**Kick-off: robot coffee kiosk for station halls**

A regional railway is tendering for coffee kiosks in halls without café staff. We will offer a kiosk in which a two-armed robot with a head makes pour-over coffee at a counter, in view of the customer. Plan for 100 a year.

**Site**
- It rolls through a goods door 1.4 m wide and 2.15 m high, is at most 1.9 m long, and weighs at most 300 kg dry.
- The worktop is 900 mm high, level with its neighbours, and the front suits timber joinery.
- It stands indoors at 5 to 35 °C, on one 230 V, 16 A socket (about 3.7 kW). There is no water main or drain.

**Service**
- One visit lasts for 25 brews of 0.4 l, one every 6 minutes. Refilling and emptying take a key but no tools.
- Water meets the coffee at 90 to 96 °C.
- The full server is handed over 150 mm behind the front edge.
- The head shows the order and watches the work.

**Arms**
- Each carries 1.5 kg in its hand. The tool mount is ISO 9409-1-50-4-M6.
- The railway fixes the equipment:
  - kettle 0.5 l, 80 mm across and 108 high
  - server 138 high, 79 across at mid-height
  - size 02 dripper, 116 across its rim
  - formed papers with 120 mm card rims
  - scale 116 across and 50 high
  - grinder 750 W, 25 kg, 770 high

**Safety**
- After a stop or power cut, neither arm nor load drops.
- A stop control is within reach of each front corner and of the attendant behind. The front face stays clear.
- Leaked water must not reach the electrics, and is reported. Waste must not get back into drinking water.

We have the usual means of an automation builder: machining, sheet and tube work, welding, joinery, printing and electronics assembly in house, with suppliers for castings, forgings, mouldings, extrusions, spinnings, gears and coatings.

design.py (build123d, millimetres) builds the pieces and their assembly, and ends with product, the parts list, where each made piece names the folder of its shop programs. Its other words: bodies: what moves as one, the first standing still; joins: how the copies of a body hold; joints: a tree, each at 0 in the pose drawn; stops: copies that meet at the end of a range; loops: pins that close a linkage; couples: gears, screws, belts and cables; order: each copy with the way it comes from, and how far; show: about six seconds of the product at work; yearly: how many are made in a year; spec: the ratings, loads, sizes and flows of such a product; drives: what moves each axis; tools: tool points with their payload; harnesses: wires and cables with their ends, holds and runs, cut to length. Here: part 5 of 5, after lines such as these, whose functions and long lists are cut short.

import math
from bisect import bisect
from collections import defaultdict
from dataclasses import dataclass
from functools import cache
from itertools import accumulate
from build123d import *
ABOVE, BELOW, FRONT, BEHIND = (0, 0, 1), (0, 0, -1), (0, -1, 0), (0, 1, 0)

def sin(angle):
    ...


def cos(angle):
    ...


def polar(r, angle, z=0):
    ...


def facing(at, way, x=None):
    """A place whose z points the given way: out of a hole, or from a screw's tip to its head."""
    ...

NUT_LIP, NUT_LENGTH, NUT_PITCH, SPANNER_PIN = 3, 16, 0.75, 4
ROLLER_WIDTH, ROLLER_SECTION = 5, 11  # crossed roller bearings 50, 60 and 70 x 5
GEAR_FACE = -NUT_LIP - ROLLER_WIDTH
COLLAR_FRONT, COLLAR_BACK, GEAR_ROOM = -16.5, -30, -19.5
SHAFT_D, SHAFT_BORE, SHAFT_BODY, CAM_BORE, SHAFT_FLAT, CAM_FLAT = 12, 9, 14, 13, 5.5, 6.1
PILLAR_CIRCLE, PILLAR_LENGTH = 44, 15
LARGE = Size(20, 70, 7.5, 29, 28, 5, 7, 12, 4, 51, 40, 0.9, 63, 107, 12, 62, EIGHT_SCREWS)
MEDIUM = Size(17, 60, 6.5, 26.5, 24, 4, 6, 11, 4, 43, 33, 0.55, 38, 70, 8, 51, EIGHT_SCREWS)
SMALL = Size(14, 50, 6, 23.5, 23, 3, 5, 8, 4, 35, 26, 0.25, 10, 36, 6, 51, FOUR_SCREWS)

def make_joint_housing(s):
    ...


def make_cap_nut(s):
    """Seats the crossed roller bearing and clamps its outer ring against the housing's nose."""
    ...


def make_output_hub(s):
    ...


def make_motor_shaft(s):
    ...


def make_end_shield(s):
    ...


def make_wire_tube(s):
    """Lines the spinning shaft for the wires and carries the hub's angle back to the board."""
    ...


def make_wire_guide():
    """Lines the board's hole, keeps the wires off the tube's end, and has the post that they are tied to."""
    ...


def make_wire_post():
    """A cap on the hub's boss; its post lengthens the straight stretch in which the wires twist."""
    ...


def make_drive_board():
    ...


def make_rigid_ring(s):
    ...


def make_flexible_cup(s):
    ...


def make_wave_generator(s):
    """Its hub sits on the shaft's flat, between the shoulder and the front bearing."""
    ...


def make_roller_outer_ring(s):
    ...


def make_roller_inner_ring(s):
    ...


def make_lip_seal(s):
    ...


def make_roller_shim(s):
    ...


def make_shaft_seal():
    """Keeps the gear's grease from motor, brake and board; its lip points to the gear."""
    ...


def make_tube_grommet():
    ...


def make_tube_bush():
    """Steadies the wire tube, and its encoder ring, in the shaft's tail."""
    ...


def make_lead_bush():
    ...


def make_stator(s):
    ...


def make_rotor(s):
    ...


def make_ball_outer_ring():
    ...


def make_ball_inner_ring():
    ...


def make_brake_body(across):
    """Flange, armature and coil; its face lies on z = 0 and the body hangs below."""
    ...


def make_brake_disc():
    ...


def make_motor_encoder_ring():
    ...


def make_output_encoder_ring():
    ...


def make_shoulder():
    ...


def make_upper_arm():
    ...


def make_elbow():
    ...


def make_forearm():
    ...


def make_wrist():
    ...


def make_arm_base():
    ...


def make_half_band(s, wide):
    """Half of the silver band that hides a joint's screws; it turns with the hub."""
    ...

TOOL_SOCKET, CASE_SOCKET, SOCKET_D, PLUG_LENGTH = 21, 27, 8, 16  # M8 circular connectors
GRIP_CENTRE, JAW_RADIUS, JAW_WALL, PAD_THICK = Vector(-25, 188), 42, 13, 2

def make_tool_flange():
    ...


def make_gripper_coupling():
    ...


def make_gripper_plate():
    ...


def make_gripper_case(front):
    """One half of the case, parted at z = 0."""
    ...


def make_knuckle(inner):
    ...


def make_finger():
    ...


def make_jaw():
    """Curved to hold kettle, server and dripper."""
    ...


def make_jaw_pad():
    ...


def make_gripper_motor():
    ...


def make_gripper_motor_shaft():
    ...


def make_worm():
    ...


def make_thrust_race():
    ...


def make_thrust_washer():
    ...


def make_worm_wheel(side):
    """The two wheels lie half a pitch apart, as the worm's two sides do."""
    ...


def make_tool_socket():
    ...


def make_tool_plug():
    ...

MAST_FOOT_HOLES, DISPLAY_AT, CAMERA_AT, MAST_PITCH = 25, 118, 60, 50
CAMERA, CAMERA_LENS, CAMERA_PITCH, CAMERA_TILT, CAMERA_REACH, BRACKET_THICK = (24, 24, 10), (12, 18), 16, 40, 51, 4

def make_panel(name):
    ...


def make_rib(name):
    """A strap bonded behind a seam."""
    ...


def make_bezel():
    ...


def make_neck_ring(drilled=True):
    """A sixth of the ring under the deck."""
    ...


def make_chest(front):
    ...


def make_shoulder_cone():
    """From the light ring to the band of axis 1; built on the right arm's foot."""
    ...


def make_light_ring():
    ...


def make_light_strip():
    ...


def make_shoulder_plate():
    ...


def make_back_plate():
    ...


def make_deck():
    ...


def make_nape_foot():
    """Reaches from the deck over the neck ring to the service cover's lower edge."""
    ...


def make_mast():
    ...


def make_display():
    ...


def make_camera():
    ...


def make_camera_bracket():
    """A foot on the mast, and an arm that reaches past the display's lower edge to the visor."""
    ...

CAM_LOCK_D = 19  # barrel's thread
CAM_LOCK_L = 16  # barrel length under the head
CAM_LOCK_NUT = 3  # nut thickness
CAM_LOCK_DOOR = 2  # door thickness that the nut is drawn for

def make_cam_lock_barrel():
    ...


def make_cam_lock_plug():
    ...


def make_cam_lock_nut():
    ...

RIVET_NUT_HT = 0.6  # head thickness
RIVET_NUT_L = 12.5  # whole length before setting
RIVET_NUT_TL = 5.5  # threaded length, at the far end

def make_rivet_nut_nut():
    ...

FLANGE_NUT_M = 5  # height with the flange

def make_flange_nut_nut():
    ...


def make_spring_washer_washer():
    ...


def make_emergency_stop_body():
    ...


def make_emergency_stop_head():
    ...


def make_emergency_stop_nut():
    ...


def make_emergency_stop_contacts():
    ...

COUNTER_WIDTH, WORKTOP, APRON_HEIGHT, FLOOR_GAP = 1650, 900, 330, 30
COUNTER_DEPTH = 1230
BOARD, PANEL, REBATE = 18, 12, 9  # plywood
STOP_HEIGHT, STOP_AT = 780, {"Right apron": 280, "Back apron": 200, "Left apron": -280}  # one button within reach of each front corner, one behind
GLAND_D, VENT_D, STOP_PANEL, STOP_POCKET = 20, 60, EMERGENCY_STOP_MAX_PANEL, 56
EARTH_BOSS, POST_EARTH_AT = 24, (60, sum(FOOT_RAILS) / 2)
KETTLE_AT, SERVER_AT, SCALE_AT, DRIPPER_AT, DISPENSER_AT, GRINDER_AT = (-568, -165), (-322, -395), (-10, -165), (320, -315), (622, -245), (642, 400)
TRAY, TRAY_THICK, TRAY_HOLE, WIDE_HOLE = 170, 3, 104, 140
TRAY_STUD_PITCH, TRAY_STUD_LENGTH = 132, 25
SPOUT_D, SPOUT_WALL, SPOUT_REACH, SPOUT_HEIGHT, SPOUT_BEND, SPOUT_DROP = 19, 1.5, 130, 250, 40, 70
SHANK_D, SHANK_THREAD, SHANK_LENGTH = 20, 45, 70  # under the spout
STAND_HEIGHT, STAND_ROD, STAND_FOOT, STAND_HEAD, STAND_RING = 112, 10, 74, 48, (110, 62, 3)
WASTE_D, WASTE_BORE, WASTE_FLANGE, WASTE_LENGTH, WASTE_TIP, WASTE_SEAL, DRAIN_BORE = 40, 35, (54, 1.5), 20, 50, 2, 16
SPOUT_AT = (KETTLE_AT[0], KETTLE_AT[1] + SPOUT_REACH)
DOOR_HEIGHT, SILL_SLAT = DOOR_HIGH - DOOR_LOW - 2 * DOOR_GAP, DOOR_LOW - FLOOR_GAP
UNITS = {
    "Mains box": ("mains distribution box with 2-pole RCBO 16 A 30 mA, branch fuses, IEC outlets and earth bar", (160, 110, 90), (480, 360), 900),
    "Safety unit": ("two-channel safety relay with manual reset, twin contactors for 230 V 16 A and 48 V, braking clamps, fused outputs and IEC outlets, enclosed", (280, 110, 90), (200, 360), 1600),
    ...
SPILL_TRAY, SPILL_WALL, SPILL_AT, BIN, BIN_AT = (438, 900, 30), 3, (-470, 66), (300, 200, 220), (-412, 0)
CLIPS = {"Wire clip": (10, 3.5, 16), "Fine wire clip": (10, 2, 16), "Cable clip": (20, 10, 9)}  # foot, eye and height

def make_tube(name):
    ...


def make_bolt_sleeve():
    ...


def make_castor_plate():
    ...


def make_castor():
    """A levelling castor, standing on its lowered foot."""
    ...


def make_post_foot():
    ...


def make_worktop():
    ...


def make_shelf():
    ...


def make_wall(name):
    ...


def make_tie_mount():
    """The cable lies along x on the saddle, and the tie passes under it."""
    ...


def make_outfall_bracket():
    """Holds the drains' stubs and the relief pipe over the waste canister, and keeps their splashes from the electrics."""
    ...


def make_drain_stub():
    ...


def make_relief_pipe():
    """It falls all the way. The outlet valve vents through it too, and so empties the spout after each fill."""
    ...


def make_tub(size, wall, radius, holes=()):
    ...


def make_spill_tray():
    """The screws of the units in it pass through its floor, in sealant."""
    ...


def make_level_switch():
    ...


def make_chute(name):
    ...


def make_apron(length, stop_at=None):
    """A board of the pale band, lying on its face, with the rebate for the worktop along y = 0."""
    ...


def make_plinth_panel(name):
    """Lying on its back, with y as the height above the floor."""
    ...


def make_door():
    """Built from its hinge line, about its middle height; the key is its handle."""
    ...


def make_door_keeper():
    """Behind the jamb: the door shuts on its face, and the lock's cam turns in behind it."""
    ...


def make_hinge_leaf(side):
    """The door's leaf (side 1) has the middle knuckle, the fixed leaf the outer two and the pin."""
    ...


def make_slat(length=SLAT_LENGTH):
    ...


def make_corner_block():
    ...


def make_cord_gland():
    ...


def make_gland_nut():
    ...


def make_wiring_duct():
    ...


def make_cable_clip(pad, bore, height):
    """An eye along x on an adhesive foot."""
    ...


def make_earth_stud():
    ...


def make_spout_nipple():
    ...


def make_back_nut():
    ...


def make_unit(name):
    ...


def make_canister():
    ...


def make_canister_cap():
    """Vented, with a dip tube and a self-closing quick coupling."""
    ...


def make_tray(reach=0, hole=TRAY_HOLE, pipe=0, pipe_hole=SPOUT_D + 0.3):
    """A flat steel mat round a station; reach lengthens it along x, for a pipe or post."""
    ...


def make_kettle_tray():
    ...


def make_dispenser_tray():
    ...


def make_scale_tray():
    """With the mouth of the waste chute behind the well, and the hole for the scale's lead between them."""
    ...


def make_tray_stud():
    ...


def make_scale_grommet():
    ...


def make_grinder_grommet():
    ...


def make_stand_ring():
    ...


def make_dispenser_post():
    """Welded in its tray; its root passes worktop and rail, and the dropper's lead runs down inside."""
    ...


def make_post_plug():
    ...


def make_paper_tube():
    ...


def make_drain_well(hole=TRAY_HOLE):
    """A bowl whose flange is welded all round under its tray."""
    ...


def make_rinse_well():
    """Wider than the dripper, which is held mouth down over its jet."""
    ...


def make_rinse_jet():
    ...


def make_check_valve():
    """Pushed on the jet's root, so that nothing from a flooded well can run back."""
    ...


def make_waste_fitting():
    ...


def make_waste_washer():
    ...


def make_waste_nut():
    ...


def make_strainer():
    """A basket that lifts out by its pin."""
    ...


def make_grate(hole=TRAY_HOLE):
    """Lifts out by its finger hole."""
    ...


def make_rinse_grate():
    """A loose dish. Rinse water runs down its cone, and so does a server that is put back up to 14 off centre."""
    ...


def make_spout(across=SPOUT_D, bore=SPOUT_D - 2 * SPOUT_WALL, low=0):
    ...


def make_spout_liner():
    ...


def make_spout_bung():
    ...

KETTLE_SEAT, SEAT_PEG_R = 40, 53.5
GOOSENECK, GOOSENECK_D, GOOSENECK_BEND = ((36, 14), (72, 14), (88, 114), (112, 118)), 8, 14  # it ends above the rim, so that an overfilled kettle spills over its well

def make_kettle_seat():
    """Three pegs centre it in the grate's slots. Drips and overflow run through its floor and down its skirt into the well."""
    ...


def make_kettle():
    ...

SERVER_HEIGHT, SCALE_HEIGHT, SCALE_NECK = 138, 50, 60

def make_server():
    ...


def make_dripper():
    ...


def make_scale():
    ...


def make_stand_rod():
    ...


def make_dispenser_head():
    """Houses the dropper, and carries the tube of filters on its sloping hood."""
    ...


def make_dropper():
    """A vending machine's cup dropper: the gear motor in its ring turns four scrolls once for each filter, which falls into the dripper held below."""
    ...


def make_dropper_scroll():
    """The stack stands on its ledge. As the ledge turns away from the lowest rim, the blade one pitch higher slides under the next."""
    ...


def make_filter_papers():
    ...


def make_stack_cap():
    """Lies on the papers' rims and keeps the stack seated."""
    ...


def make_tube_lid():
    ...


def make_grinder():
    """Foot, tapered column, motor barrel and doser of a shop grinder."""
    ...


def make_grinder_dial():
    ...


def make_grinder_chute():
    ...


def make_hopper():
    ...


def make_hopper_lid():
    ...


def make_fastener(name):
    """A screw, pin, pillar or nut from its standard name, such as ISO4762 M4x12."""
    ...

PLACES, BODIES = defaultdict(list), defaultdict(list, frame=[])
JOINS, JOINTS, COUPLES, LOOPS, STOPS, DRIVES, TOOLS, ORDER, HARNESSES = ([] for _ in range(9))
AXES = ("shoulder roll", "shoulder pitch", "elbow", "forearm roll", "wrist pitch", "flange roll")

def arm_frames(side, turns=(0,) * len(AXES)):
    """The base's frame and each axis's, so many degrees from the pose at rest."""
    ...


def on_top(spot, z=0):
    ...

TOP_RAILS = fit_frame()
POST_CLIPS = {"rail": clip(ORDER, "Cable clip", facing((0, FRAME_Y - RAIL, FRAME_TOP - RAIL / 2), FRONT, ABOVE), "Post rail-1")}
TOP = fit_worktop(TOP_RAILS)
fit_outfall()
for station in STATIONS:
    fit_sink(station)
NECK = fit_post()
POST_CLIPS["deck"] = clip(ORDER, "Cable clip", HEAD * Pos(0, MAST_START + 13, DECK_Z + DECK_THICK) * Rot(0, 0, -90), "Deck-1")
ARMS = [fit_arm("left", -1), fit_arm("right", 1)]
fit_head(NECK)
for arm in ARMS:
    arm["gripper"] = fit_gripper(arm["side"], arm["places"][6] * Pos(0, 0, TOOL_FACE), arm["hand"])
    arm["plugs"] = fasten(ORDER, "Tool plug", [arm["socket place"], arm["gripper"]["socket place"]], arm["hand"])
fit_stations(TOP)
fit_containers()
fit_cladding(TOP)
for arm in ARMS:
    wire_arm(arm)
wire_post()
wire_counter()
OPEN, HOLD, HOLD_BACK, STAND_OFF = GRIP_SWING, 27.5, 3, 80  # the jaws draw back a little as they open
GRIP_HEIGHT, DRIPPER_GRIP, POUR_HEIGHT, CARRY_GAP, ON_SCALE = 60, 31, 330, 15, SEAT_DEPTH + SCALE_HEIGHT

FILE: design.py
ON_SERVER = TRAY_THICK + SCALE_HEIGHT + SERVER_HEIGHT - STAND_HEIGHT - STAND_RING[2]
SERVER_SWING, DRIPPER_SWING, POUR_START, POUR_END, POUR_AXIS = 30, -50, 68, 120, Vector(2, 4, 9).normalized()
KETTLE_TIP = on_top(KETTLE_AT, TRAY_THICK + KETTLE_SEAT).position + Vector(0, -GOOSENECK[-1][0], GOOSENECK[-1][1])
KETTLE_WAY = on_top(SCALE_AT, POUR_HEIGHT).position - KETTLE_TIP


def arm_pose(side, angles):
    return {f"{side} {axis}": angle for axis, angle in zip(AXES, angles)}


HANDS_RAISED = {"left shoulder roll": 25, "right shoulder roll": -25}
SWUNG_OUT = {**arm_pose("left", (-25, 30, -25, 130, 10, 110)), **arm_pose("right", (35, 2, 27, 18, -95, 61))}
BEFORE_SERVER, BEFORE_KETTLE, BEFORE_DRIPPER = arm_pose("left", (-36, 29, -32, 143, -6, 121)), arm_pose("left", (-48, 21, -6, 160, 66, 112)), arm_pose("right", (39, -1, 19, 29, -113, 80))


@dataclass(frozen=True)
class Carry:
    """A loose vessel's way in the jaws: along a line, and about an axis that goes with it."""
    side: str
    grip: Location
    heading: float  # of the gripper, where it takes the vessel
    travel: Vector
    pivot: Vector
    about: Vector
    swing: float

    def jaws(self, slide, turn, back):
        moved = Pos(self.pivot + self.travel.normalized() * slide) * Location((0, 0, 0), tuple(self.about), turn) * Pos(-self.pivot)
        return moved * facing(self.grip.position, polar(1, self.heading), ABOVE) * Pos(0, 0, HOLD_BACK - back)


def onto_scale(side, spot, height, lift, swing):
    start, chord, up = on_top(spot).position, Vector(SCALE_AT) - Vector(spot), Vector(ABOVE)
    return Carry(side, on_top(spot, height), -90, up * (lift + CARRY_GAP), start + (chord + up.cross(chord) * cos(swing / 2) / sin(swing / 2)) / 2, up, swing)


CARRIES = {"server": onto_scale("left", SERVER_AT, TRAY_THICK + GRIP_HEIGHT, ON_SCALE, SERVER_SWING),
           "dripper": onto_scale("right", DRIPPER_AT, STAND_HEIGHT + STAND_RING[2] + DRIPPER_GRIP, ON_SERVER, DRIPPER_SWING),
           "kettle": Carry("left", on_top(KETTLE_AT, TRAY_THICK + KETTLE_SEAT + GRIP_HEIGHT), -148, KETTLE_WAY, KETTLE_TIP, POUR_AXIS, POUR_END)}
JOINTS += [{"name": name, "type": "turn-slide", "on": "frame", "moves": name, "at": list(c.pivot), "axis": list(c.travel.normalized()), "about": list(c.about), "loose": True,
            "range": {"slide": [0, c.travel.length], "turn": sorted((0, c.swing))}, "after": {**HANDS_RAISED, f"{name}.slide": c.travel.length}}
           for name, c in CARRIES.items()]


def solved(rows):
    """The solution of linear equations, each given as its factors and its right side."""
    for k in range(len(rows)):
        rows[k:] = sorted(rows[k:], key=lambda row: -abs(row[k]))
        pivot = [a / rows[k][k] for a in rows[k]]
        rows = [pivot if j == k else [a - row[k] * b for a, b in zip(row, pivot)] for j, row in enumerate(rows)]
    return [row[-1] for row in rows]


def reach(side, target, angles):
    """The angles, near the given ones, that bring the middle of the jaws to the target."""
    for _ in range(4):
        frames = arm_frames(side, angles)[1:]
        jaws, goal = Plane(frames[-1] * Pos(0, 0, GRIP_CENTRE.Y)), Plane(target)
        twist = (jaws.x_dir.cross(goal.x_dir) + jaws.y_dir.cross(goal.y_dir) + jaws.z_dir.cross(goal.z_dir)) / 2
        columns = [(*axis.direction.cross(jaws.origin - axis.position), *axis.direction) for axis in (frame.z_axis for frame in frames)]
        angles = [angle + math.degrees(turn) for angle, turn in zip(angles, solved(list(zip(*columns, (*(goal.origin - jaws.origin), *twist)))))]
    return arm_pose(side, angles)


SHOW, NOW = [], defaultdict(float)


def scene(seconds, move, *vessels, steps=1):
    """Eases the joints to their values, while the jaws keep to the vessels named, or stand back from them."""
    start, times = NOW.copy(), [seconds * math.acos(1 - 2 * k / steps) / math.pi for k in range(steps + 1)]
    for k in range(1, steps + 1):
        NOW.update({name: start[name] + (value - start[name]) * k / steps for name, value in move.items()})
        for name in vessels:
            carry = CARRIES[name]
            NOW.update(reach(carry.side, carry.jaws(NOW[f"{name}.slide"], NOW[f"{name}.turn"], NOW[f"{name}.back"]), [NOW[f"{carry.side} {axis}"] for axis in AXES]))
        SHOW.append({"move": {name: value for name, value in NOW.items() if not name.endswith(".back")}, "seconds": times[k] - times[k - 1], "steady": steps > 1})


scene(1.3, {**SWUNG_OUT, "left grip": OPEN, "right grip": OPEN, **{f"{name}.back": STAND_OFF for name in CARRIES}})
scene(0.4, {**BEFORE_SERVER, **BEFORE_DRIPPER})
scene(0.4, {"server.back": 0, "dripper.back": 0}, "server", "dripper", steps=3)
scene(0.5, {"left grip": HOLD, "right grip": HOLD})
scene(0.3, {"server.slide": ON_SCALE + CARRY_GAP, "dripper.slide": ON_SERVER + CARRY_GAP}, "server", "dripper", steps=3)
scene(1.0, {"server.turn": SERVER_SWING}, "server", steps=8)
scene(0.2, {"server.slide": ON_SCALE}, "server")
scene(0.5, {"left grip": OPEN})
scene(0.4, {"server.back": 1.5 * STAND_OFF}, "server", steps=3)
scene(1.2, {"dripper.turn": DRIPPER_SWING, **BEFORE_KETTLE}, "dripper", steps=7)
scene(0.4, {"dripper.slide": ON_SERVER, "kettle.back": 0}, "dripper", "kettle", steps=3)
scene(0.5, {"left grip": HOLD, "right grip": OPEN})
scene(1.6, {"kettle.slide": KETTLE_WAY.length, "kettle.turn": POUR_START, "dripper.back": STAND_OFF}, "kettle", "dripper", steps=16)
scene(1.6, {"kettle.turn": POUR_END}, "kettle", steps=17)


# ---------------------------------------------------------------- Materials and bought units
ALLOY, SHEET_ALLOY, STEEL, STAINLESS = "aluminium 6061-T6", "aluminium 5052-H32", "mild steel S235", "stainless steel 304"
WHITE, GREY, BLACK = "#f3f0e8 paint", "#5c5a58 paint", "black paint"
PALE_WOOD, SLAT_WOOD, DARK_WOOD = "ash", "oak", "walnut"
BRAKES = {d: f"thin spring-applied brake {torque} N m, 48 V 5 W, bore 12, {d} x 11" for d, torque in ((62, 0.9), (51, 0.6))}
GRIP_MOTOR = "brushless planetary gear motor 24 mm with encoder and CAN drive, 48 V 25 W, 0.5 N m, 280 rpm"
LOCK = "cam lock 19 x 16, cam 35, 2 keys, keyed alike"
STOP = "emergency stop button 22 mm, 40 mm head, twist release, 2 NC"
GRINDER = "shop coffee grinder 230 V 750 W with hopper and bean doser"
CUP_DROPPER = "automatic cup dropper for 120 mm rims, four scrolls, gear motor 24 V 4 W with home switch"
GEAR_GRAMS = {20: (125, 60, 95), 17: (80, 35, 55), 14: (55, 25, 35)}  # rigid ring, cup, wave generator
MOTOR_GRAMS = {20: (192, 60), 17: (140, 46), 14: (85, 28)}  # stator, rotor


def made(folder, material, finish, **words):
    return {"folder": folder, "material": material, "finish": finish, **words}


def bought(name, material, finish, grams, **words):
    return {"bought": name, "material": material, "finish": finish, "grams": grams, **words}


def thread(male, d, pitch, z0, z1, x=0, y=0):
    return {"male": male, "d": d, "pitch": pitch, "from": [x, y, z0], "to": [x, y, z1]}


def nut_thread(s, male):
    return thread(male, s.d + 12, NUT_PITCH, GEAR_FACE - 3, COLLAR_FRONT + 1.5)


def gear_set(s, part):
    return bought(f"strain wave reducer, hollow-shaft cup set {s.gear} for robot joints, ring {s.d + 4} and boss bored {SHAFT_BODY + 1} to order, 100 to 1, {s.rated} N m mean, {s.peak} N m peak", "alloy steel", "steel", GEAR_GRAMS[s.gear][part])


def motor_kit(s, part):
    name = f"frameless torque motor {s.d} x {s.stack}, bore {s.rotor_bore}, {s.motor_nm} N m, 48 V"
    return bought(name, ("silicon steel and copper", "steel with neodymium magnets")[part], ("copper", "nickel")[part], MOTOR_GRAMS[s.gear][part])


def roller_bearing(s):
    return bought(f"crossed roller bearing {s.d} x {s.d + ROLLER_SECTION} x {ROLLER_WIDTH}", "bearing steel 100Cr6", "steel", round(s.d / 3))


def bearing_shim(s):
    return bought(f"precision shim ring for a {s.d} shaft, {s.d + 4} outside, 0.2 to 0.3 in steps of 0.02", "spring steel", "steel", 0.5)


def shelf_unit(name):
    return bought(UNITS[name][0], "steel", "light grey paint", UNITS[name][3])


def copies(name, piece):
    return [place * piece for place in PLACES[name]]


if __name__ == "__main__":
    assembly = Compound(children=[
        *copies("Joint housing 20", make_joint_housing(LARGE)),  # Joint housing 20
        *copies("Cap nut 20", make_cap_nut(LARGE)),  # Cap nut 20
        *copies("Output hub 20", make_output_hub(LARGE)),  # Output hub 20
        *copies("End shield 20", make_end_shield(LARGE)),  # End shield 20
        *copies("Motor shaft 20", make_motor_shaft(LARGE)),  # Motor shaft 20
        *copies("Wire tube 20", make_wire_tube(LARGE)),  # Wire tube 20
        *copies("Rigid ring 20", make_rigid_ring(LARGE)),  # Rigid ring 20
        *copies("Flexible cup 20", make_flexible_cup(LARGE)),  # Flexible cup 20
        *copies("Wave generator 20", make_wave_generator(LARGE)),  # Wave generator 20
        *copies("Stator 20", make_stator(LARGE)),  # Stator 20
        *copies("Rotor 20", make_rotor(LARGE)),  # Rotor 20
        *copies("Roller bearing outer ring 20", make_roller_outer_ring(LARGE)),  # Roller bearing outer ring 20
        *copies("Roller bearing inner ring 20", make_roller_inner_ring(LARGE)),  # Roller bearing inner ring 20
        *copies("Lip seal 20", make_lip_seal(LARGE)),  # Lip seal 20
        *copies("Bearing shim 20", make_roller_shim(LARGE)),  # Bearing shim 20
        *copies("Wide half band 96", make_half_band(LARGE, True)),  # Wide half band 96
        *copies("Narrow half band 96", make_half_band(LARGE, False)),  # Narrow half band 96
        *copies("Joint housing 17", make_joint_housing(MEDIUM)),  # Joint housing 17
        *copies("Cap nut 17", make_cap_nut(MEDIUM)),  # Cap nut 17
        *copies("Output hub 17", make_output_hub(MEDIUM)),  # Output hub 17
        *copies("End shield 17", make_end_shield(MEDIUM)),  # End shield 17
        *copies("Motor shaft 17", make_motor_shaft(MEDIUM)),  # Motor shaft 17
        *copies("Wire tube 17", make_wire_tube(MEDIUM)),  # Wire tube 17
        *copies("Rigid ring 17", make_rigid_ring(MEDIUM)),  # Rigid ring 17
        *copies("Flexible cup 17", make_flexible_cup(MEDIUM)),  # Flexible cup 17
        *copies("Wave generator 17", make_wave_generator(MEDIUM)),  # Wave generator 17
        *copies("Stator 17", make_stator(MEDIUM)),  # Stator 17
        *copies("Rotor 17", make_rotor(MEDIUM)),  # Rotor 17
        *copies("Roller bearing outer ring 17", make_roller_outer_ring(MEDIUM)),  # Roller bearing outer ring 17
        *copies("Roller bearing inner ring 17", make_roller_inner_ring(MEDIUM)),  # Roller bearing inner ring 17
        *copies("Lip seal 17", make_lip_seal(MEDIUM)),  # Lip seal 17
        *copies("Bearing shim 17", make_roller_shim(MEDIUM)),  # Bearing shim 17
        *copies("Wide half band 86", make_half_band(MEDIUM, True)),  # Wide half band 86
        *copies("Joint housing 14", make_joint_housing(SMALL)),  # Joint housing 14
        *copies("Cap nut 14", make_cap_nut(SMALL)),  # Cap nut 14
        *copies("Output hub 14", make_output_hub(SMALL)),  # Output hub 14
        *copies("End shield 14", make_end_shield(SMALL)),  # End shield 14
        *copies("Motor shaft 14", make_motor_shaft(SMALL)),  # Motor shaft 14
        *copies("Wire tube 14", make_wire_tube(SMALL)),  # Wire tube 14
        *copies("Rigid ring 14", make_rigid_ring(SMALL)),  # Rigid ring 14
        *copies("Flexible cup 14", make_flexible_cup(SMALL)),  # Flexible cup 14
        *copies("Wave generator 14", make_wave_generator(SMALL)),  # Wave generator 14
        *copies("Stator 14", make_stator(SMALL)),  # Stator 14
        *copies("Rotor 14", make_rotor(SMALL)),  # Rotor 14
        *copies("Roller bearing outer ring 14", make_roller_outer_ring(SMALL)),  # Roller bearing outer ring 14
        *copies("Roller bearing inner ring 14", make_roller_inner_ring(SMALL)),  # Roller bearing inner ring 14
        *copies("Lip seal 14", make_lip_seal(SMALL)),  # Lip seal 14
        *copies("Bearing shim 14", make_roller_shim(SMALL)),  # Bearing shim 14
        *copies("Wide half band 76", make_half_band(SMALL, True)),  # Wide half band 76
        *copies("Narrow half band 76", make_half_band(SMALL, False)),  # Narrow half band 76
        *copies("Drive board", make_drive_board()),  # Drive board
        *copies("Ball bearing outer ring", make_ball_outer_ring()),  # Ball bearing outer ring
        *copies("Ball bearing inner ring", make_ball_inner_ring()),  # Ball bearing inner ring
        *copies("Lead bush", make_lead_bush()),  # Lead bush
        *copies("Wire guide", make_wire_guide()),  # Wire guide
        *copies("Wire post", make_wire_post()),  # Wire post
        *copies("Tube grommet", make_tube_grommet()),  # Tube grommet
        *copies("Shaft seal", make_shaft_seal()),  # Shaft seal
        *copies("Brake body 62", make_brake_body(62)),  # Brake body 62
        *copies("Brake disc 62", make_brake_disc()),  # Brake disc 62
        *copies("Brake body 51", make_brake_body(51)),  # Brake body 51
        *copies("Brake disc 51", make_brake_disc()),  # Brake disc 51
        *copies("Tube bush", make_tube_bush()),  # Tube bush
        *copies("Motor encoder ring", make_motor_encoder_ring()),  # Motor encoder ring
        *copies("Output encoder ring", make_output_encoder_ring()),  # Output encoder ring
        *copies("Arm base", make_arm_base()),  # Arm base
        *copies("Shoulder", make_shoulder()),  # Shoulder
        *copies("Upper arm", make_upper_arm()),  # Upper arm
        *copies("Elbow", make_elbow()),  # Elbow
        *copies("Forearm", make_forearm()),  # Forearm
        *copies("Wrist", make_wrist()),  # Wrist
        *copies("Tool flange", make_tool_flange()),  # Tool flange
        *copies("Gripper coupling", make_gripper_coupling()),  # Gripper coupling
        *copies("Gripper plate", make_gripper_plate()),  # Gripper plate
        *copies("Gripper case front", make_gripper_case(True)),  # Gripper case front
        *copies("Gripper case back", make_gripper_case(False)),  # Gripper case back
        *copies("Jaw", make_jaw()),  # Jaw
        *copies("Inner knuckle", make_knuckle(True)),  # Inner knuckle
        *copies("Outer knuckle", make_knuckle(False)),  # Outer knuckle
        *copies("Finger", make_finger()),  # Finger
        *copies("Jaw pad", make_jaw_pad()),  # Jaw pad
        *copies("Gripper motor", make_gripper_motor()),  # Gripper motor
        *copies("Gripper motor shaft", make_gripper_motor_shaft()),  # Gripper motor shaft
        *copies("Thrust race", make_thrust_race()),  # Thrust race
        *copies("Thrust washer", make_thrust_washer()),  # Thrust washer
        *copies("Worm", make_worm()),  # Worm
        *copies("Worm wheel A", make_worm_wheel(1)),  # Worm wheel A
        *copies("Worm wheel B", make_worm_wheel(-1)),  # Worm wheel B
        *copies("Tool socket", make_tool_socket()),  # Tool socket
        *copies("Tool plug", make_tool_plug()),  # Tool plug
        *copies("Hood", make_panel("Hood")),  # Hood
        *copies("Crown", make_panel("Crown")),  # Crown
        *copies("Temple", make_panel("Temple")),  # Temple
        *copies("Left cheek", make_panel("Left cheek")),  # Left cheek
        *copies("Right cheek", make_panel("Right cheek")),  # Right cheek
        *copies("Chin", make_panel("Chin")),  # Chin
        *copies("Nape", make_panel("Nape")),  # Nape
        *copies("Visor", make_panel("Visor")),  # Visor
        *copies("Brow rib", make_rib("Brow rib")),  # Brow rib
        *copies("Nape rib", make_rib("Nape rib")),  # Nape rib
        *copies("Crown rib", make_rib("Crown rib")),  # Crown rib
        *copies("Temple rib", make_rib("Temple rib")),  # Temple rib
        *copies("Left jaw rib", make_rib("Left jaw rib")),  # Left jaw rib
        *copies("Right jaw rib", make_rib("Right jaw rib")),  # Right jaw rib
        *copies("Nape foot", make_nape_foot()),  # Nape foot
        *copies("Bezel", make_bezel()),  # Bezel
        *copies("Neck ring", make_neck_ring()),  # Neck ring
        *copies("Chest front", make_chest(True)),  # Chest front
        *copies("Chest back", make_chest(False)),  # Chest back
        *copies("Shoulder cone", make_shoulder_cone()),  # Shoulder cone
        *copies("Light ring", make_light_ring()),  # Light ring
        *copies("Light strip", make_light_strip()),  # Light strip
        *copies("Leg", make_tube("Leg")),  # Leg
        *copies("Long rail", make_tube("Long rail")),  # Long rail
        *copies("Post rail", make_tube("Post rail")),  # Post rail
        *copies("Side rail", make_tube("Side rail")),  # Side rail
        *copies("Dispenser rail", make_tube("Dispenser rail")),  # Dispenser rail
        *copies("Post", make_tube("Post")),  # Post
        *copies("Beam", make_tube("Beam")),  # Beam
        *copies("Bolt sleeve", make_bolt_sleeve()),  # Bolt sleeve
        *copies("Shoulder plate", make_shoulder_plate()),  # Shoulder plate
        *copies("Back plate", make_back_plate()),  # Back plate
        *copies("Deck", make_deck()),  # Deck
        *copies("Post foot", make_post_foot()),  # Post foot
        *copies("Castor plate", make_castor_plate()),  # Castor plate
        *copies("Mast", make_mast()),  # Mast
        *copies("Display", make_display()),  # Display
        *copies("Camera", make_camera()),  # Camera
        *copies("Camera bracket", make_camera_bracket()),  # Camera bracket
        *copies("Worktop", make_worktop()),  # Worktop
        *copies("Shelf", make_shelf()),  # Shelf
        *copies("Side wall", make_wall("Side wall")),  # Side wall
        *copies("Front wall", make_wall("Front wall")),  # Front wall
        *copies("Front apron", make_apron(COUNTER_WIDTH)),  # Front apron
        *copies("Back apron", make_apron(COUNTER_WIDTH, STOP_AT["Back apron"])),  # Back apron
        *copies("Right apron", make_apron(COUNTER_DEPTH, STOP_AT["Right apron"])),  # Right apron
        *copies("Left apron", make_apron(COUNTER_DEPTH, STOP_AT["Left apron"])),  # Left apron
        *copies("Front panel", make_plinth_panel("Front panel")),  # Front panel
        *copies("Back panel", make_plinth_panel("Back panel")),  # Back panel
        *copies("Side panel", make_plinth_panel("Side panel")),  # Side panel
        *copies("Left panel", make_plinth_panel("Left panel")),  # Left panel
        *copies("Door", make_door()),  # Door
        *copies("Door keeper", make_door_keeper()),  # Door keeper
        *copies("Slat", make_slat()),  # Slat
        *copies("Door slat", make_slat(DOOR_HEIGHT)),  # Door slat
        *copies("Sill slat", make_slat(SILL_SLAT)),  # Sill slat
        *copies("Corner block", make_corner_block()),  # Corner block
        *copies("Castor", make_castor()),  # Castor
        *copies("Hinge door leaf", make_hinge_leaf(1)),  # Hinge door leaf
        *copies("Hinge fixed leaf", make_hinge_leaf(-1)),  # Hinge fixed leaf
        *copies("Cam lock barrel", make_cam_lock_barrel()),  # Cam lock barrel
        *copies("Cam lock plug", make_cam_lock_plug()),  # Cam lock plug
        *copies("Cam lock nut", make_cam_lock_nut()),  # Cam lock nut
        *copies("Mains box", make_unit("Mains box")),  # Mains box
        *copies("Safety unit", make_unit("Safety unit")),  # Safety unit
        *copies("Left arm supply", make_unit("Left arm supply")),  # Left arm supply
        *copies("Right arm supply", make_unit("Right arm supply")),  # Right arm supply
        *copies("Logic supply", make_unit("Logic supply")),  # Logic supply
        *copies("Computer", make_unit("Computer")),  # Computer
        *copies("Pump", make_unit("Pump")),  # Pump
        *copies("Boiler", make_unit("Boiler")),  # Boiler
        *copies("Rinse valve", make_unit("Rinse valve")),  # Rinse valve
        *copies("Leak sensor", make_unit("Leak sensor")),  # Leak sensor
        *copies("Wiring duct", make_wiring_duct()),  # Wiring duct
        *copies("Wire clip", make_cable_clip(*CLIPS["Wire clip"])),  # Wire clip
        *copies("Fine wire clip", make_cable_clip(*CLIPS["Fine wire clip"])),  # Fine wire clip
        *copies("Cable clip", make_cable_clip(*CLIPS["Cable clip"])),  # Cable clip
        *copies("Tie mount", make_tie_mount()),  # Tie mount
        *copies("Earth stud", make_earth_stud()),  # Earth stud
        *copies("Spout nipple", make_spout_nipple()),  # Spout nipple
        *copies("Back nut", make_back_nut()),  # Back nut
        *copies("Cord gland", make_cord_gland()),  # Cord gland
        *copies("Gland nut", make_gland_nut()),  # Gland nut
        *copies("Canister", make_canister()),  # Canister

        *copies("Canister cap", make_canister_cap()),  # Canister cap
        *copies("Outfall bracket", make_outfall_bracket()),  # Outfall bracket
        *copies("Drain stub", make_drain_stub()),  # Drain stub
        *copies("Relief pipe", make_relief_pipe()),  # Relief pipe
        *copies("Spill tray", make_spill_tray()),  # Spill tray
        *copies("Grounds bin", make_tub(BIN, 2, 25)),  # Grounds bin
        *copies("Level switch", make_level_switch()),  # Level switch
        *copies("Stop button", make_emergency_stop_body()),  # Stop button
        *copies("Stop button head", make_emergency_stop_head()),  # Stop button head
        *copies("Stop contacts", make_emergency_stop_contacts()),  # Stop contacts
        *copies("Stop button nut", make_emergency_stop_nut()),  # Stop button nut
        *copies("Tray", make_tray()),  # Tray
        *copies("Rinse tray", make_tray(hole=WIDE_HOLE)),  # Rinse tray
        *copies("Kettle tray", make_kettle_tray()),  # Kettle tray
        *copies("Dispenser tray", make_dispenser_tray()),  # Dispenser tray
        *copies("Scale tray", make_scale_tray()),  # Scale tray
        *copies("Grate", make_grate()),  # Grate
        *copies("Wide grate", make_grate(WIDE_HOLE)),  # Wide grate
        *copies("Rinse grate", make_rinse_grate()),  # Rinse grate
        *copies("Stand ring", make_stand_ring()),  # Stand ring
        *copies("Spout", make_spout()),  # Spout
        *copies("Spout liner", make_spout_liner()),  # Spout liner
        *copies("Spout bung", make_spout_bung()),  # Spout bung
        *copies("Stand rod", make_stand_rod()),  # Stand rod
        *copies("Dispenser post", make_dispenser_post()),  # Dispenser post
        *copies("Dispenser head", make_dispenser_head()),  # Dispenser head
        *copies("Dropper", make_dropper()),  # Dropper
        *copies("Dropper scroll", make_dropper_scroll()),  # Dropper scroll
        *copies("Post plug", make_post_plug()),  # Post plug
        *copies("Tube lid", make_tube_lid()),  # Tube lid
        *copies("Kettle seat", make_kettle_seat()),  # Kettle seat
        *copies("Drain well", make_drain_well()),  # Drain well
        *copies("Rinse well", make_rinse_well()),  # Rinse well
        *copies("Scale well", make_drain_well(WIDE_HOLE)),  # Scale well
        *copies("Kettle well", make_drain_well(WIDE_HOLE)),  # Kettle well
        *copies("Rinse jet", make_rinse_jet()),  # Rinse jet
        *copies("Check valve", make_check_valve()),  # Check valve
        *copies("Waste fitting", make_waste_fitting()),  # Waste fitting
        *copies("Waste washer", make_waste_washer()),  # Waste washer
        *copies("Waste nut", make_waste_nut()),  # Waste nut
        *copies("Strainer", make_strainer()),  # Strainer
        *copies("Tray stud", make_tray_stud()),  # Tray stud
        *copies("Chute collar", make_chute("Chute collar")),  # Chute collar
        *copies("Chute", make_chute("Chute")),  # Chute
        *copies("Paper tube", make_paper_tube()),  # Paper tube
        *copies("Stack cap", make_stack_cap()),  # Stack cap
        *copies("Filter papers", make_filter_papers()),  # Filter papers
        *copies("Kettle", make_kettle()),  # Kettle
        *copies("Server", make_server()),  # Server
        *copies("Dripper", make_dripper()),  # Dripper
        *copies("Scale", make_scale()),  # Scale
        *copies("Grinder grommet", make_grinder_grommet()),  # Grinder grommet
        *copies("Scale grommet", make_scale_grommet()),  # Scale grommet
        *copies("Grinder", make_grinder()),  # Grinder
        *copies("Grinder dial", make_grinder_dial()),  # Grinder dial
        *copies("Grinder chute", make_grinder_chute()),  # Grinder chute
        *copies("Hopper", make_hopper()),  # Hopper
        *copies("Hopper lid", make_hopper_lid()),  # Hopper lid
        *copies("Cap screw M3x8", make_fastener("ISO4762 M3x8")),  # Cap screw M3x8
        *copies("Cap screw M3x12", make_fastener("ISO4762 M3x12")),  # Cap screw M3x12
        *copies("Cap screw M3x14", make_fastener("ISO4762 M3x14")),  # Cap screw M3x14
        *copies("Cap screw M4x6", make_fastener("ISO4762 M4x6")),  # Cap screw M4x6
        *copies("Cap screw M4x10", make_fastener("ISO4762 M4x10")),  # Cap screw M4x10
        *copies("Cap screw M4x20", make_fastener("ISO4762 M4x20")),  # Cap screw M4x20
        *copies("Cap screw M5x10", make_fastener("ISO4762 M5x10")),  # Cap screw M5x10
        *copies("Cap screw M5x16", make_fastener("ISO4762 M5x16")),  # Cap screw M5x16
        *copies("Button screw M3x6", make_fastener("ISO7380 M3x6")),  # Button screw M3x6
        *copies("Button screw M6x10", make_fastener("ISO7380 M6x10")),  # Button screw M6x10
        *copies("Button screw M10x90", make_fastener("ISO7380 M10x90")),  # Button screw M10x90
        *copies("Countersunk screw M2x6", make_fastener("ISO10642 M2x6")),  # Countersunk screw M2x6
        *copies("Countersunk screw M3x6", make_fastener("ISO10642 M3x6")),  # Countersunk screw M3x6
        *copies("Countersunk screw M3x12", make_fastener("ISO10642 M3x12")),  # Countersunk screw M3x12
        *copies("Countersunk screw M4x10", make_fastener("ISO10642 M4x10")),  # Countersunk screw M4x10
        *copies("Countersunk screw M5x25", make_fastener("ISO10642 M5x25")),  # Countersunk screw M5x25
        *copies("Countersunk screw M6x16", make_fastener("ISO10642 M6x16")),  # Countersunk screw M6x16
        *copies("Tapping screw 2.9x9.5", make_fastener("TAPPING 2.9x9.5")),  # Tapping screw 2.9x9.5
        *copies("Tapping screw 2.9x16", make_fastener("TAPPING 2.9x16")),  # Tapping screw 2.9x16
        *copies("Tapping screw 2.9x25", make_fastener("TAPPING 2.9x25")),  # Tapping screw 2.9x25
        *copies("Tapping screw 4.2x13", make_fastener("TAPPING 4.2x13")),  # Tapping screw 4.2x13
        *copies("Tapping screw 4.2x16", make_fastener("TAPPING 4.2x16")),  # Tapping screw 4.2x16
        *copies("Dowel pin 3x8", make_fastener("ISO2338 3x8")),  # Dowel pin 3x8
        *copies("Dowel pin 3x16", make_fastener("ISO2338 3x16")),  # Dowel pin 3x16
        *copies("Dowel pin 5x16", make_fastener("ISO2338 5x16")),  # Dowel pin 5x16
        *copies("Dowel pin 5x30", make_fastener("ISO2338 5x30")),  # Dowel pin 5x30
        *copies("Dowel pin 6x20", make_fastener("ISO2338 6x20")),  # Dowel pin 6x20
        *copies("Rivet nut M5", make_rivet_nut_nut()),  # Rivet nut M5
        *copies("Flange nut M5", make_flange_nut_nut()),  # Flange nut M5
        *copies("Spring washer M6", make_spring_washer_washer()),  # Spring washer M6
        *copies("Lock nut M6", make_fastener("ISO7040 M6")),  # Lock nut M6
        *copies("Lock nut M10", make_fastener("ISO7040 M10")),  # Lock nut M10
        *copies("Panel screw 4x25", make_fastener("ISO7050 4x25")),  # Panel screw 4x25
        *copies("Board pillar", make_fastener("Pillar M3x15")),  # Board pillar
    ])

product = {
    "name": "Dual-arm pour-over coffee kiosk",
    "yearly": 100,
    "pieces": {
        "Joint housing 20": made("joint_housing_20", ALLOY, "aluminium", threads=[nut_thread(LARGE, True)]),
        "Cap nut 20": made("cap_nut_20", ALLOY, "aluminium", threads=[nut_thread(LARGE, False)]),
        "Output hub 20": made("output_hub_20", ALLOY, "aluminium"),
        "End shield 20": made("end_shield_20", ALLOY, "aluminium"),
        "Motor shaft 20": made("motor_shaft_20", "alloy steel 42CrMo4", "steel"),
        "Wire tube 20": made("wire_tube_20", STAINLESS, "stainless steel"),
        "Rigid ring 20": gear_set(LARGE, 0),
        "Flexible cup 20": gear_set(LARGE, 1),
        "Wave generator 20": gear_set(LARGE, 2),
        "Stator 20": motor_kit(LARGE, 0),
        "Rotor 20": motor_kit(LARGE, 1),
        "Roller bearing outer ring 20": roller_bearing(LARGE),
        "Roller bearing inner ring 20": roller_bearing(LARGE),
        "Lip seal 20": bought("rotary lip seal 74 x 78 x 2.4", "rubber NBR", "black rubber", 1),
        "Bearing shim 20": bearing_shim(LARGE),
        "Wide half band 96": made("wide_half_band_96", SHEET_ALLOY, "aluminium"),
        "Narrow half band 96": made("narrow_half_band_96", SHEET_ALLOY, "aluminium"),
        "Joint housing 17": made("joint_housing_17", ALLOY, "aluminium", threads=[nut_thread(MEDIUM, True)]),
        "Cap nut 17": made("cap_nut_17", ALLOY, "aluminium", threads=[nut_thread(MEDIUM, False)]),
        "Output hub 17": made("output_hub_17", ALLOY, "aluminium"),
        "End shield 17": made("end_shield_17", ALLOY, "aluminium"),
        "Motor shaft 17": made("motor_shaft_17", "alloy steel 42CrMo4", "steel"),
        "Wire tube 17": made("wire_tube_17", STAINLESS, "stainless steel"),
        "Rigid ring 17": gear_set(MEDIUM, 0),
        "Flexible cup 17": gear_set(MEDIUM, 1),
        "Wave generator 17": gear_set(MEDIUM, 2),
        "Stator 17": motor_kit(MEDIUM, 0),
        "Rotor 17": motor_kit(MEDIUM, 1),
        "Roller bearing outer ring 17": roller_bearing(MEDIUM),
        "Roller bearing inner ring 17": roller_bearing(MEDIUM),
        "Lip seal 17": bought("rotary lip seal 64 x 68 x 2.4", "rubber NBR", "black rubber", 1),
        "Bearing shim 17": bearing_shim(MEDIUM),
        "Wide half band 86": made("wide_half_band_86", SHEET_ALLOY, "aluminium"),
        "Joint housing 14": made("joint_housing_14", ALLOY, "aluminium", threads=[nut_thread(SMALL, True)]),
        "Cap nut 14": made("cap_nut_14", ALLOY, "aluminium", threads=[nut_thread(SMALL, False)]),
        "Output hub 14": made("output_hub_14", ALLOY, "aluminium"),
        "End shield 14": made("end_shield_14", ALLOY, "aluminium"),
        "Motor shaft 14": made("motor_shaft_14", "alloy steel 42CrMo4", "steel"),
        "Wire tube 14": made("wire_tube_14", STAINLESS, "stainless steel"),
        "Rigid ring 14": gear_set(SMALL, 0),
        "Flexible cup 14": gear_set(SMALL, 1),
        "Wave generator 14": gear_set(SMALL, 2),
        "Stator 14": motor_kit(SMALL, 0),
        "Rotor 14": motor_kit(SMALL, 1),
        "Roller bearing outer ring 14": roller_bearing(SMALL),
        "Roller bearing inner ring 14": roller_bearing(SMALL),
        "Lip seal 14": bought("rotary lip seal 54 x 58 x 2.4", "rubber NBR", "black rubber", 1),
        "Bearing shim 14": bearing_shim(SMALL),
        "Wide half band 76": made("wide_half_band_76", SHEET_ALLOY, "aluminium"),
        "Narrow half band 76": made("narrow_half_band_76", SHEET_ALLOY, "aluminium"),
        "Drive board": made("drive_board", "FR4", "green plastic"),
        "Ball bearing outer ring": {"bought": "BEARING 6801"},
        "Ball bearing inner ring": {"bought": "BEARING 6801"},
        "Lead bush": bought("push-in cable bush for a 6 mm hole", "PA6", "black plastic", 0.1),
        "Wire guide": made("wire_guide", "PA12", "white plastic"),
        "Wire post": made("wire_post", "PA12", "white plastic"),
        "Tube grommet": bought("push-in cable bush for a 7 mm hole", "PA6", "black plastic", 0.1),
        "Shaft seal": bought("rotary lip seal 14 x 18 x 3", "rubber FKM", "black rubber", 0.5),
        "Brake body 62": bought(BRAKES[62], STEEL, "zinc steel", 190),
        "Brake disc 62": bought(BRAKES[62], STEEL, "blackened steel", 10),
        "Brake body 51": bought(BRAKES[51], STEEL, "zinc steel", 105),
        "Brake disc 51": bought(BRAKES[51], STEEL, "blackened steel", 10),
        "Tube bush": bought("thin polymer plain bush 8 x 9 x 5", "PA6", "grey plastic", 0.1),
        "Motor encoder ring": bought("magnetic nonius encoder ring 34, 32 and 31 pole pairs of 1.5 mm, bore 12", "bonded ferrite on aluminium", "blackened steel", 8),
        "Output encoder ring": bought("two-pole diametral encoder ring magnet 17, bore 8", "neodymium N35SH", "nickel", 3),
        "Arm base": made("arm_base", ALLOY, WHITE),
        "Shoulder": made("shoulder", "aluminium A356", WHITE),
        "Upper arm": made("upper_arm", "aluminium A356", WHITE),
        "Elbow": made("elbow", "aluminium A356", WHITE),
        "Forearm": made("forearm", "aluminium A356", WHITE),
        "Wrist": made("wrist", "aluminium A356", WHITE),
        "Tool flange": made("tool_flange", ALLOY, "aluminium"),
        "Gripper coupling": made("gripper_coupling", ALLOY, "aluminium"),
        "Gripper plate": made("gripper_plate", ALLOY, BLACK),
        "Gripper case front": made("gripper_case_front", "PA12", WHITE),
        "Gripper case back": made("gripper_case_back", "PA12", WHITE),
        "Jaw": made("jaw", "PA12", WHITE),
        "Inner knuckle": made("inner_knuckle", ALLOY, BLACK),
        "Outer knuckle": made("outer_knuckle", ALLOY, BLACK),
        "Finger": made("finger", ALLOY, WHITE),
        "Jaw pad": bought("self-adhesive EPDM grip strip 24 x 2", "rubber EPDM", "white rubber", 3),
        "Gripper motor": bought(GRIP_MOTOR, "steel", "steel", 105),
        "Gripper motor shaft": bought(GRIP_MOTOR, "steel", "steel", 5),
        "Thrust race": bought("thrust ball bearing F4-9M, 4 x 9 x 4", "bearing steel 100Cr6", "steel", 0.6),
        "Thrust washer": bought("thrust ball bearing F4-9M, 4 x 9 x 4", "bearing steel 100Cr6", "steel", 0.6),
        "Worm": bought("worm, module 1, single start, pitch diameter 12, hardened", "steel C45", "steel", 15),
        "Worm wheel A": bought("worm wheel, module 1, 28 teeth, pin hole A", "phosphor bronze", "bronze", 40),
        "Worm wheel B": bought("worm wheel, module 1, 28 teeth, pin hole B", "phosphor bronze", "bronze", 40),
        "Tool socket": bought("M8 panel socket, 4 pins, potted leads", "brass", "nickel", 4, threads=[thread(True, SOCKET_D, 1, 2, 7)]),
        "Tool plug": bought("M8 moulded plug, 4 pins", "TPU", "black plastic", 4, threads=[thread(False, SOCKET_D, 1, 2, 7.5)]),
        "Hood": made("hood", "ABS", WHITE, inside="black paint"),
        "Crown": made("crown", "ABS", WHITE, inside="black paint"),
        "Temple": made("temple", "ABS", WHITE, inside="black paint"),
        "Left cheek": made("left_cheek", "ABS", WHITE, inside="black paint"),
        "Right cheek": made("right_cheek", "ABS", WHITE, inside="black paint"),
        "Chin": made("chin", "ABS", WHITE, inside="black paint"),
        "Nape": made("nape", "ABS", WHITE, inside="black paint"),
        "Visor": made("visor", "PC", "#0a0c0a plastic"),
        "Brow rib": made("brow_rib", "PA12", "black plastic"),
        "Nape rib": made("nape_rib", "PA12", "black plastic"),
        "Crown rib": made("crown_rib", "PA12", "black plastic"),
        "Temple rib": made("temple_rib", "PA12", "black plastic"),
        "Left jaw rib": made("left_jaw_rib", "PA12", "black plastic"),
        "Right jaw rib": made("right_jaw_rib", "PA12", "black plastic"),
        "Nape foot": made("nape_foot", "PA12", "black plastic"),
        "Bezel": made("bezel", "PA12", GREY),
        "Neck ring": made("neck_ring", "ABS", "white plastic"),
        "Chest front": made("chest_front", "ABS", WHITE, inside="black paint"),
        "Chest back": made("chest_back", "ABS", WHITE, inside="black paint"),
        "Shoulder cone": made("shoulder_cone", "resin", WHITE),
        "Light ring": made("light_ring", "resin", "#30363c plastic"),
        "Light strip": bought("blue LED strip 24 V 4 W, 5 wide, with leads", "polyimide", "white plastic", 4),
        "Leg": made("leg", STEEL, GREY),
        "Long rail": made("long_rail", STEEL, GREY),
        "Post rail": made("post_rail", STEEL, GREY),
        "Side rail": made("side_rail", STEEL, GREY),
        "Dispenser rail": made("dispenser_rail", STEEL, GREY),
        "Post": made("post", STEEL, GREY),
        "Beam": made("beam", STEEL, GREY),
        "Bolt sleeve": made("bolt_sleeve", STEEL, GREY),
        "Shoulder plate": made("shoulder_plate", STEEL, GREY),
        "Back plate": made("back_plate", STEEL, GREY),
        "Deck": made("deck", STEEL, GREY),
        "Post foot": made("post_foot", STEEL, GREY),
        "Castor plate": made("castor_plate", STEEL, GREY),
        "Mast": made("mast", SHEET_ALLOY, "aluminium"),
        "Display": bought("bar display 7.9 inch, USB-C, 5 V 3 W", "glass", "black plastic", 180, threads=[thread(False, 3, 0.5, 0, 6, k * MAST_PITCH / 2) for k in (1, -1)]),
        "Camera": bought("USB camera module 5 V 1 W, 24 x 24, wide-angle lens 130 x 100 degrees", "ABS", "black plastic", 10, threads=[thread(False, 2, 0.4, 0, 5, k * CAMERA_PITCH / 2) for k in (1, -1)]),
        "Camera bracket": made("camera_bracket", "PA12", "black plastic"),
        "Worktop": made("worktop", "plywood", PALE_WOOD),
        "Shelf": made("shelf", "plywood", "plywood"),
        "Side wall": made("side_wall", "plywood", "plywood"),
        "Front wall": made("front_wall", "plywood", "plywood"),
        "Front apron": made("front_apron", "plywood", PALE_WOOD),
        "Back apron": made("back_apron", "plywood", PALE_WOOD),
        "Right apron": made("right_apron", "plywood", PALE_WOOD),
        "Left apron": made("left_apron", "plywood", PALE_WOOD),
        "Front panel": made("front_panel", "plywood", DARK_WOOD),
        "Back panel": made("back_panel", "plywood", DARK_WOOD),
        "Side panel": made("side_panel", "plywood", DARK_WOOD),
        "Left panel": made("left_panel", "plywood", DARK_WOOD),
        "Door": made("door", "plywood", DARK_WOOD),
        "Door keeper": made("door_keeper", STEEL, "zinc steel"),
        "Slat": made("slat", "oak", SLAT_WOOD),
        "Door slat": made("door_slat", "oak", SLAT_WOOD),
        "Sill slat": made("sill_slat", "oak", SLAT_WOOD),
        "Corner block": made("corner_block", "pine", "pine"),
        "Castor": bought("levelling castor 50, plate 73 x 73, 250 kg", "aluminium A380", "black paint", 650),
        "Hinge door leaf": bought("continuous hinge 40 x 360 x 1", STAINLESS, "stainless steel", 70),
        "Hinge fixed leaf": bought("continuous hinge 40 x 360 x 1", STAINLESS, "stainless steel", 70),
        "Cam lock barrel": bought(LOCK, "zinc die-cast", "chrome", 17.6, threads=[thread(True, CAM_LOCK_D, 1, 0, -CAM_LOCK_L)]),
        "Cam lock plug": bought(LOCK, "zinc die-cast, with a zinc steel cam", "zinc steel", 22.5),
        "Cam lock nut": bought(LOCK, "zinc steel", "zinc steel", 3.2, threads=[thread(False, CAM_LOCK_D, 1, -CAM_LOCK_DOOR, -CAM_LOCK_DOOR - CAM_LOCK_NUT)]),
        "Mains box": shelf_unit("Mains box"),
        "Safety unit": shelf_unit("Safety unit"),
        "Left arm supply": shelf_unit("Left arm supply"),
        "Right arm supply": shelf_unit("Right arm supply"),
        "Logic supply": shelf_unit("Logic supply"),
        "Computer": shelf_unit("Computer"),
        "Pump": shelf_unit("Pump"),
        "Boiler": shelf_unit("Boiler"),
        "Rinse valve": shelf_unit("Rinse valve"),
        "Leak sensor": shelf_unit("Leak sensor"),
        "Wiring duct": bought("slotted wiring duct 60 x 40, self-adhesive", "PVC", "grey plastic", 400),
        "Wire clip": bought("self-adhesive stand-off wire clip 3.5", "PA6", "white plastic", 1),
        "Fine wire clip": bought("self-adhesive stand-off wire clip 2", "PA6", "white plastic", 1),
        "Cable clip": bought("self-adhesive cable clip 10", "PA6", "black plastic", 2),
        "Tie mount": bought("screw-down saddle 24 x 12 for ties to 5 wide", "PA6", "black plastic", 1.5),
        "Earth stud": bought("weld-on earth boss with stud M6 x 12", STAINLESS, "stainless steel", 32, threads=[thread(True, 6, 1, EARTH_BOSS, EARTH_BOSS + 12)]),
        "Spout nipple": bought("weld-on shank M20x1.5 with hose barb 7", STAINLESS, "stainless steel", 110, threads=[thread(True, SHANK_D, 1.5, 0, -SHANK_THREAD)]),
        "Back nut": bought("flanged tap back nut M20x1.5", "brass", "brass", 60, threads=[thread(False, SHANK_D, 1.5, 0, 12)]),
        "Cord gland": bought("cable gland M20x1.5 with cord grip, long thread", "PA6", "grey plastic", 12, threads=[thread(True, GLAND_D, 1.5, 0, -BOARD - 7)]),
        "Gland nut": bought("gland lock nut M20x1.5", "PA6", "grey plastic", 2, threads=[thread(False, GLAND_D, 1.5, 0, -5)]),
        "Canister": bought("wide-neck water canister 15 l, food grade", "HDPE", "white plastic", 750),
        "Canister cap": bought("vented push-on canister cap with dip tube and self-closing quick coupling, food grade", "PP", "blue plastic", 60),
        "Outfall bracket": made("outfall_bracket", STAINLESS, "stainless steel"),
        "Drain stub": made("drain_stub", STAINLESS, "stainless steel"),
        "Relief pipe": made("relief_pipe", STAINLESS, "stainless steel"),
        "Spill tray": bought("spill tray 900 x 438 x 30", "PP", "black plastic", 1300),
        "Grounds bin": bought("waste bin 12 l", "PP", "grey plastic", 500),
        "Level switch": bought("self-adhesive capacitive level switch 24 V, potted", "ABS", "black plastic", 15),
        "Stop button": bought(STOP, "PA6", "black plastic", 14, threads=[thread(True, 22, 1.5, -13, -0.5)]),
        "Stop button head": bought(STOP, "PA6", "red plastic", 14),
        "Stop contacts": bought(STOP, "PA6", "grey plastic", 28),
        "Stop button nut": bought(STOP, "PA6", "grey plastic", 4, threads=[thread(False, 22, 1.5, -8, -2)]),
        "Tray": made("tray", STAINLESS, "stainless steel"),
        "Rinse tray": made("rinse_tray", STAINLESS, "stainless steel"),
        "Kettle tray": made("kettle_tray", STAINLESS, "stainless steel"),
        "Dispenser tray": made("dispenser_tray", STAINLESS, "stainless steel"),
        "Scale tray": made("scale_tray", STAINLESS, "stainless steel"),
        "Grate": made("grate", STAINLESS, "stainless steel"),
        "Wide grate": made("wide_grate", STAINLESS, "stainless steel"),
        "Rinse grate": made("rinse_grate", STAINLESS, "stainless steel"),
        "Stand ring": made("stand_ring", STAINLESS, "stainless steel"),
        "Spout": made("spout", STAINLESS, "stainless steel"),
        "Spout liner": bought("PTFE tube 5 x 4, food grade", "PTFE", "white plastic", 8, flexible=True),
        "Spout bung": bought("one-hole bung 16, food grade", "silicone", "white rubber", 2),
        "Stand rod": made("stand_rod", STAINLESS, "stainless steel"),
        "Dispenser post": made("dispenser_post", STAINLESS, "stainless steel"),
        "Dispenser head": made("dispenser_head", "PA12", "#8e8e8a paint"),
        "Dropper": bought(CUP_DROPPER, "ABS", "white plastic", 210),
        "Dropper scroll": bought(CUP_DROPPER, "acetal (POM)", "white plastic", 2),
        "Post plug": bought("ribbed tube plug 25", "LDPE", "black plastic", 2),
        "Tube lid": made("tube_lid", "PA12", "#8e8e8a paint"),
        "Kettle seat": made("kettle_seat", "PA12", WHITE),
        "Drain well": made("drain_well", STAINLESS, "stainless steel"),
        "Rinse well": made("rinse_well", STAINLESS, "stainless steel"),
        "Scale well": made("scale_well", STAINLESS, "stainless steel"),
        "Kettle well": made("scale_well", STAINLESS, "stainless steel"),
        "Rinse jet": made("rinse_jet", STAINLESS, "stainless steel"),
        "Check valve": bought("double check valve to EN 13959, push-fit collet 6 to hose tail 6, for drinking water", "acetal (POM)", "grey plastic", 20),
        "Waste fitting": bought("sink waste M40x1.5 with hose tail 16", STAINLESS, "stainless steel", 85, threads=[thread(True, WASTE_D, 1.5, 0, -WASTE_LENGTH)]),
        "Waste washer": bought("flat sealing washer 54 x 40 x 2", "rubber EPDM", "black rubber", 2.5),
        "Waste nut": bought("flanged back nut M40x1.5", "brass", "nickel", 55, threads=[thread(False, WASTE_D, 1.5, 0, 10)]),
        "Strainer": bought("lift-out strainer basket 34, mesh 0.5", STAINLESS, "stainless steel", 12),
        "Tray stud": bought("capacitor-discharge stud M5 x 25, A2", STAINLESS, "stainless steel", 4, threads=[thread(True, 5, 0.8, 0.8, TRAY_STUD_LENGTH)]),
        "Chute collar": made("chute_collar", "PVC", "grey plastic"),
        "Chute": made("chute", "PVC", "grey plastic"),
        "Paper tube": made("paper_tube", "acrylic", "clear"),
        "Stack cap": made("stack_cap", "PA12", "#c9b48c paint"),
        "Filter papers": bought("stack of 38 formed cone filters with card rim 120, nested 4 apart", "paper", "#e6dfc8 paint", 150, prop=True),
        "Kettle": bought("gooseneck pouring pot 0.5 l", STAINLESS, "#55554a paint", 220, prop=True),
        "Server": bought("porcelain coffee server 0.45 l", "porcelain", WHITE, 230, prop=True),
        "Dripper": bought("cone dripper, size 02", "porcelain", WHITE, 210, prop=True),
        "Scale": bought("brewing scale 2 kg, USB 5 V", "ABS", "#33363a plastic", 350),
        "Grinder grommet": bought("slit sealing insert 40 for two cables", "rubber EPDM", "black rubber", 20),
        "Scale grommet": bought("slit sealing grommet for a 16 mm hole, 4 mm cable", "rubber EPDM", "black rubber", 2),
        "Grinder": bought(GRINDER, "aluminium A380", WHITE, 23000),
        "Grinder dial": bought(GRINDER, "aluminium A380", BLACK, 700),
        "Grinder chute": bought(GRINDER, STAINLESS, BLACK, 500),
        "Hopper": bought(GRINDER, "copolyester", "clear", 400),
        "Hopper lid": bought(GRINDER, "ABS", "black plastic", 200),
        "Cap screw M3x8": {"bought": "ISO4762 M3x8"},
        "Cap screw M3x12": {"bought": "ISO4762 M3x12"},
        "Cap screw M3x14": {"bought": "ISO4762 M3x14"},
        "Cap screw M4x6": {"bought": "ISO4762 M4x6"},
        "Cap screw M4x10": {"bought": "ISO4762 M4x10"},
        "Cap screw M4x20": {"bought": "ISO4762 M4x20"},
        "Cap screw M5x10": {"bought": "ISO4762 M5x10"},
        "Cap screw M5x16": {"bought": "ISO4762 M5x16"},
        "Button screw M3x6": {"bought": "ISO7380 M3x6"},
        "Button screw M6x10": {"bought": "ISO7380 M6x10"},
        "Button screw M10x90": {"bought": "ISO7380 M10x90"},
        "Countersunk screw M2x6": {"bought": "ISO10642 M2x6"},
        "Countersunk screw M3x6": {"bought": "ISO10642 M3x6"},
        "Countersunk screw M3x12": {"bought": "ISO10642 M3x12"},
        "Countersunk screw M4x10": {"bought": "ISO10642 M4x10"},
        "Countersunk screw M5x25": {"bought": "ISO10642 M5x25", "finish": "blackened steel"},
        "Countersunk screw M6x16": {"bought": "ISO10642 M6x16"},
        "Tapping screw 2.9x9.5": {"bought": "TAPPING 2.9x9.5"},
        "Tapping screw 2.9x16": {"bought": "TAPPING 2.9x16"},
        "Tapping screw 2.9x25": {"bought": "TAPPING 2.9x25"},
        "Tapping screw 4.2x13": {"bought": "TAPPING 4.2x13"},
        "Tapping screw 4.2x16": {"bought": "TAPPING 4.2x16"},
        "Dowel pin 3x8": {"bought": "ISO2338 3x8"},
        "Dowel pin 3x16": {"bought": "ISO2338 3x16"},
        "Dowel pin 5x16": {"bought": "ISO2338 5x16"},
        "Dowel pin 5x30": {"bought": "ISO2338 5x30"},
        "Dowel pin 6x20": {"bought": "ISO2338 6x20"},
        "Rivet nut M5": bought("blind rivet nut M5, reduced head, sheet 0.5-3, steel", STEEL, "zinc steel", 1.5, threads=[thread(False, 5, 0.8, RIVET_NUT_HT - RIVET_NUT_L, RIVET_NUT_HT - RIVET_NUT_L + RIVET_NUT_TL)]),
        "Flange nut M5": bought("serrated flange nut M5, class 8, zinc plated, DIN 6923", "steel, class 8", "zinc steel", 2.1, threads=[thread(False, 5, 0.8, 0, FLANGE_NUT_M)]),
        "Spring washer M6": bought("spring lock washer M6, DIN 127 B, 6.1 x 11.8 x 1.6", "spring steel", "zinc steel", 0.855),
        "Lock nut M6": {"bought": "ISO7040 M6"},
        "Lock nut M10": {"bought": "ISO7040 M10"},
        "Panel screw 4x25": bought("countersunk self-tapping screw for steel sheet, 4 x 25", "steel", "blackened steel", 2, threads=[thread(True, 4, -1.4, -2, -25)]),
        "Board pillar": bought("male-female hexagon standoff M3 x 15 + 6", "brass", "brass", 3,
                               threads=[thread(True, 3, 0.5, 0, -6), thread(False, 3, 0.5, PILLAR_LENGTH, PILLAR_LENGTH - 7)]),
    },
    "bodies": BODIES,
    "joins": JOINS,
    "joints": JOINTS,
    "stops": STOPS,
    "loops": LOOPS,
    "couples": COUPLES,
    "drives": DRIVES,
    "tools": TOOLS,
    "harnesses": HARNESSES,
    "order": ORDER,
    "show": SHOW,
    "spec": {"size": [COUNTER_WIDTH, None, 1935], "grams": 220000, "volts": 230, "watts": 3500, "hot": {"Boiler-1": 98},
             "flows": [{"of": "water", "bar": 0.5, "in": [*SPOUT_AT, WORKTOP - SHANK_LENGTH + 3], "out": [*KETTLE_AT, WORKTOP + SPOUT_HEIGHT - SPOUT_DROP + 3], "bore": 3}]},
}
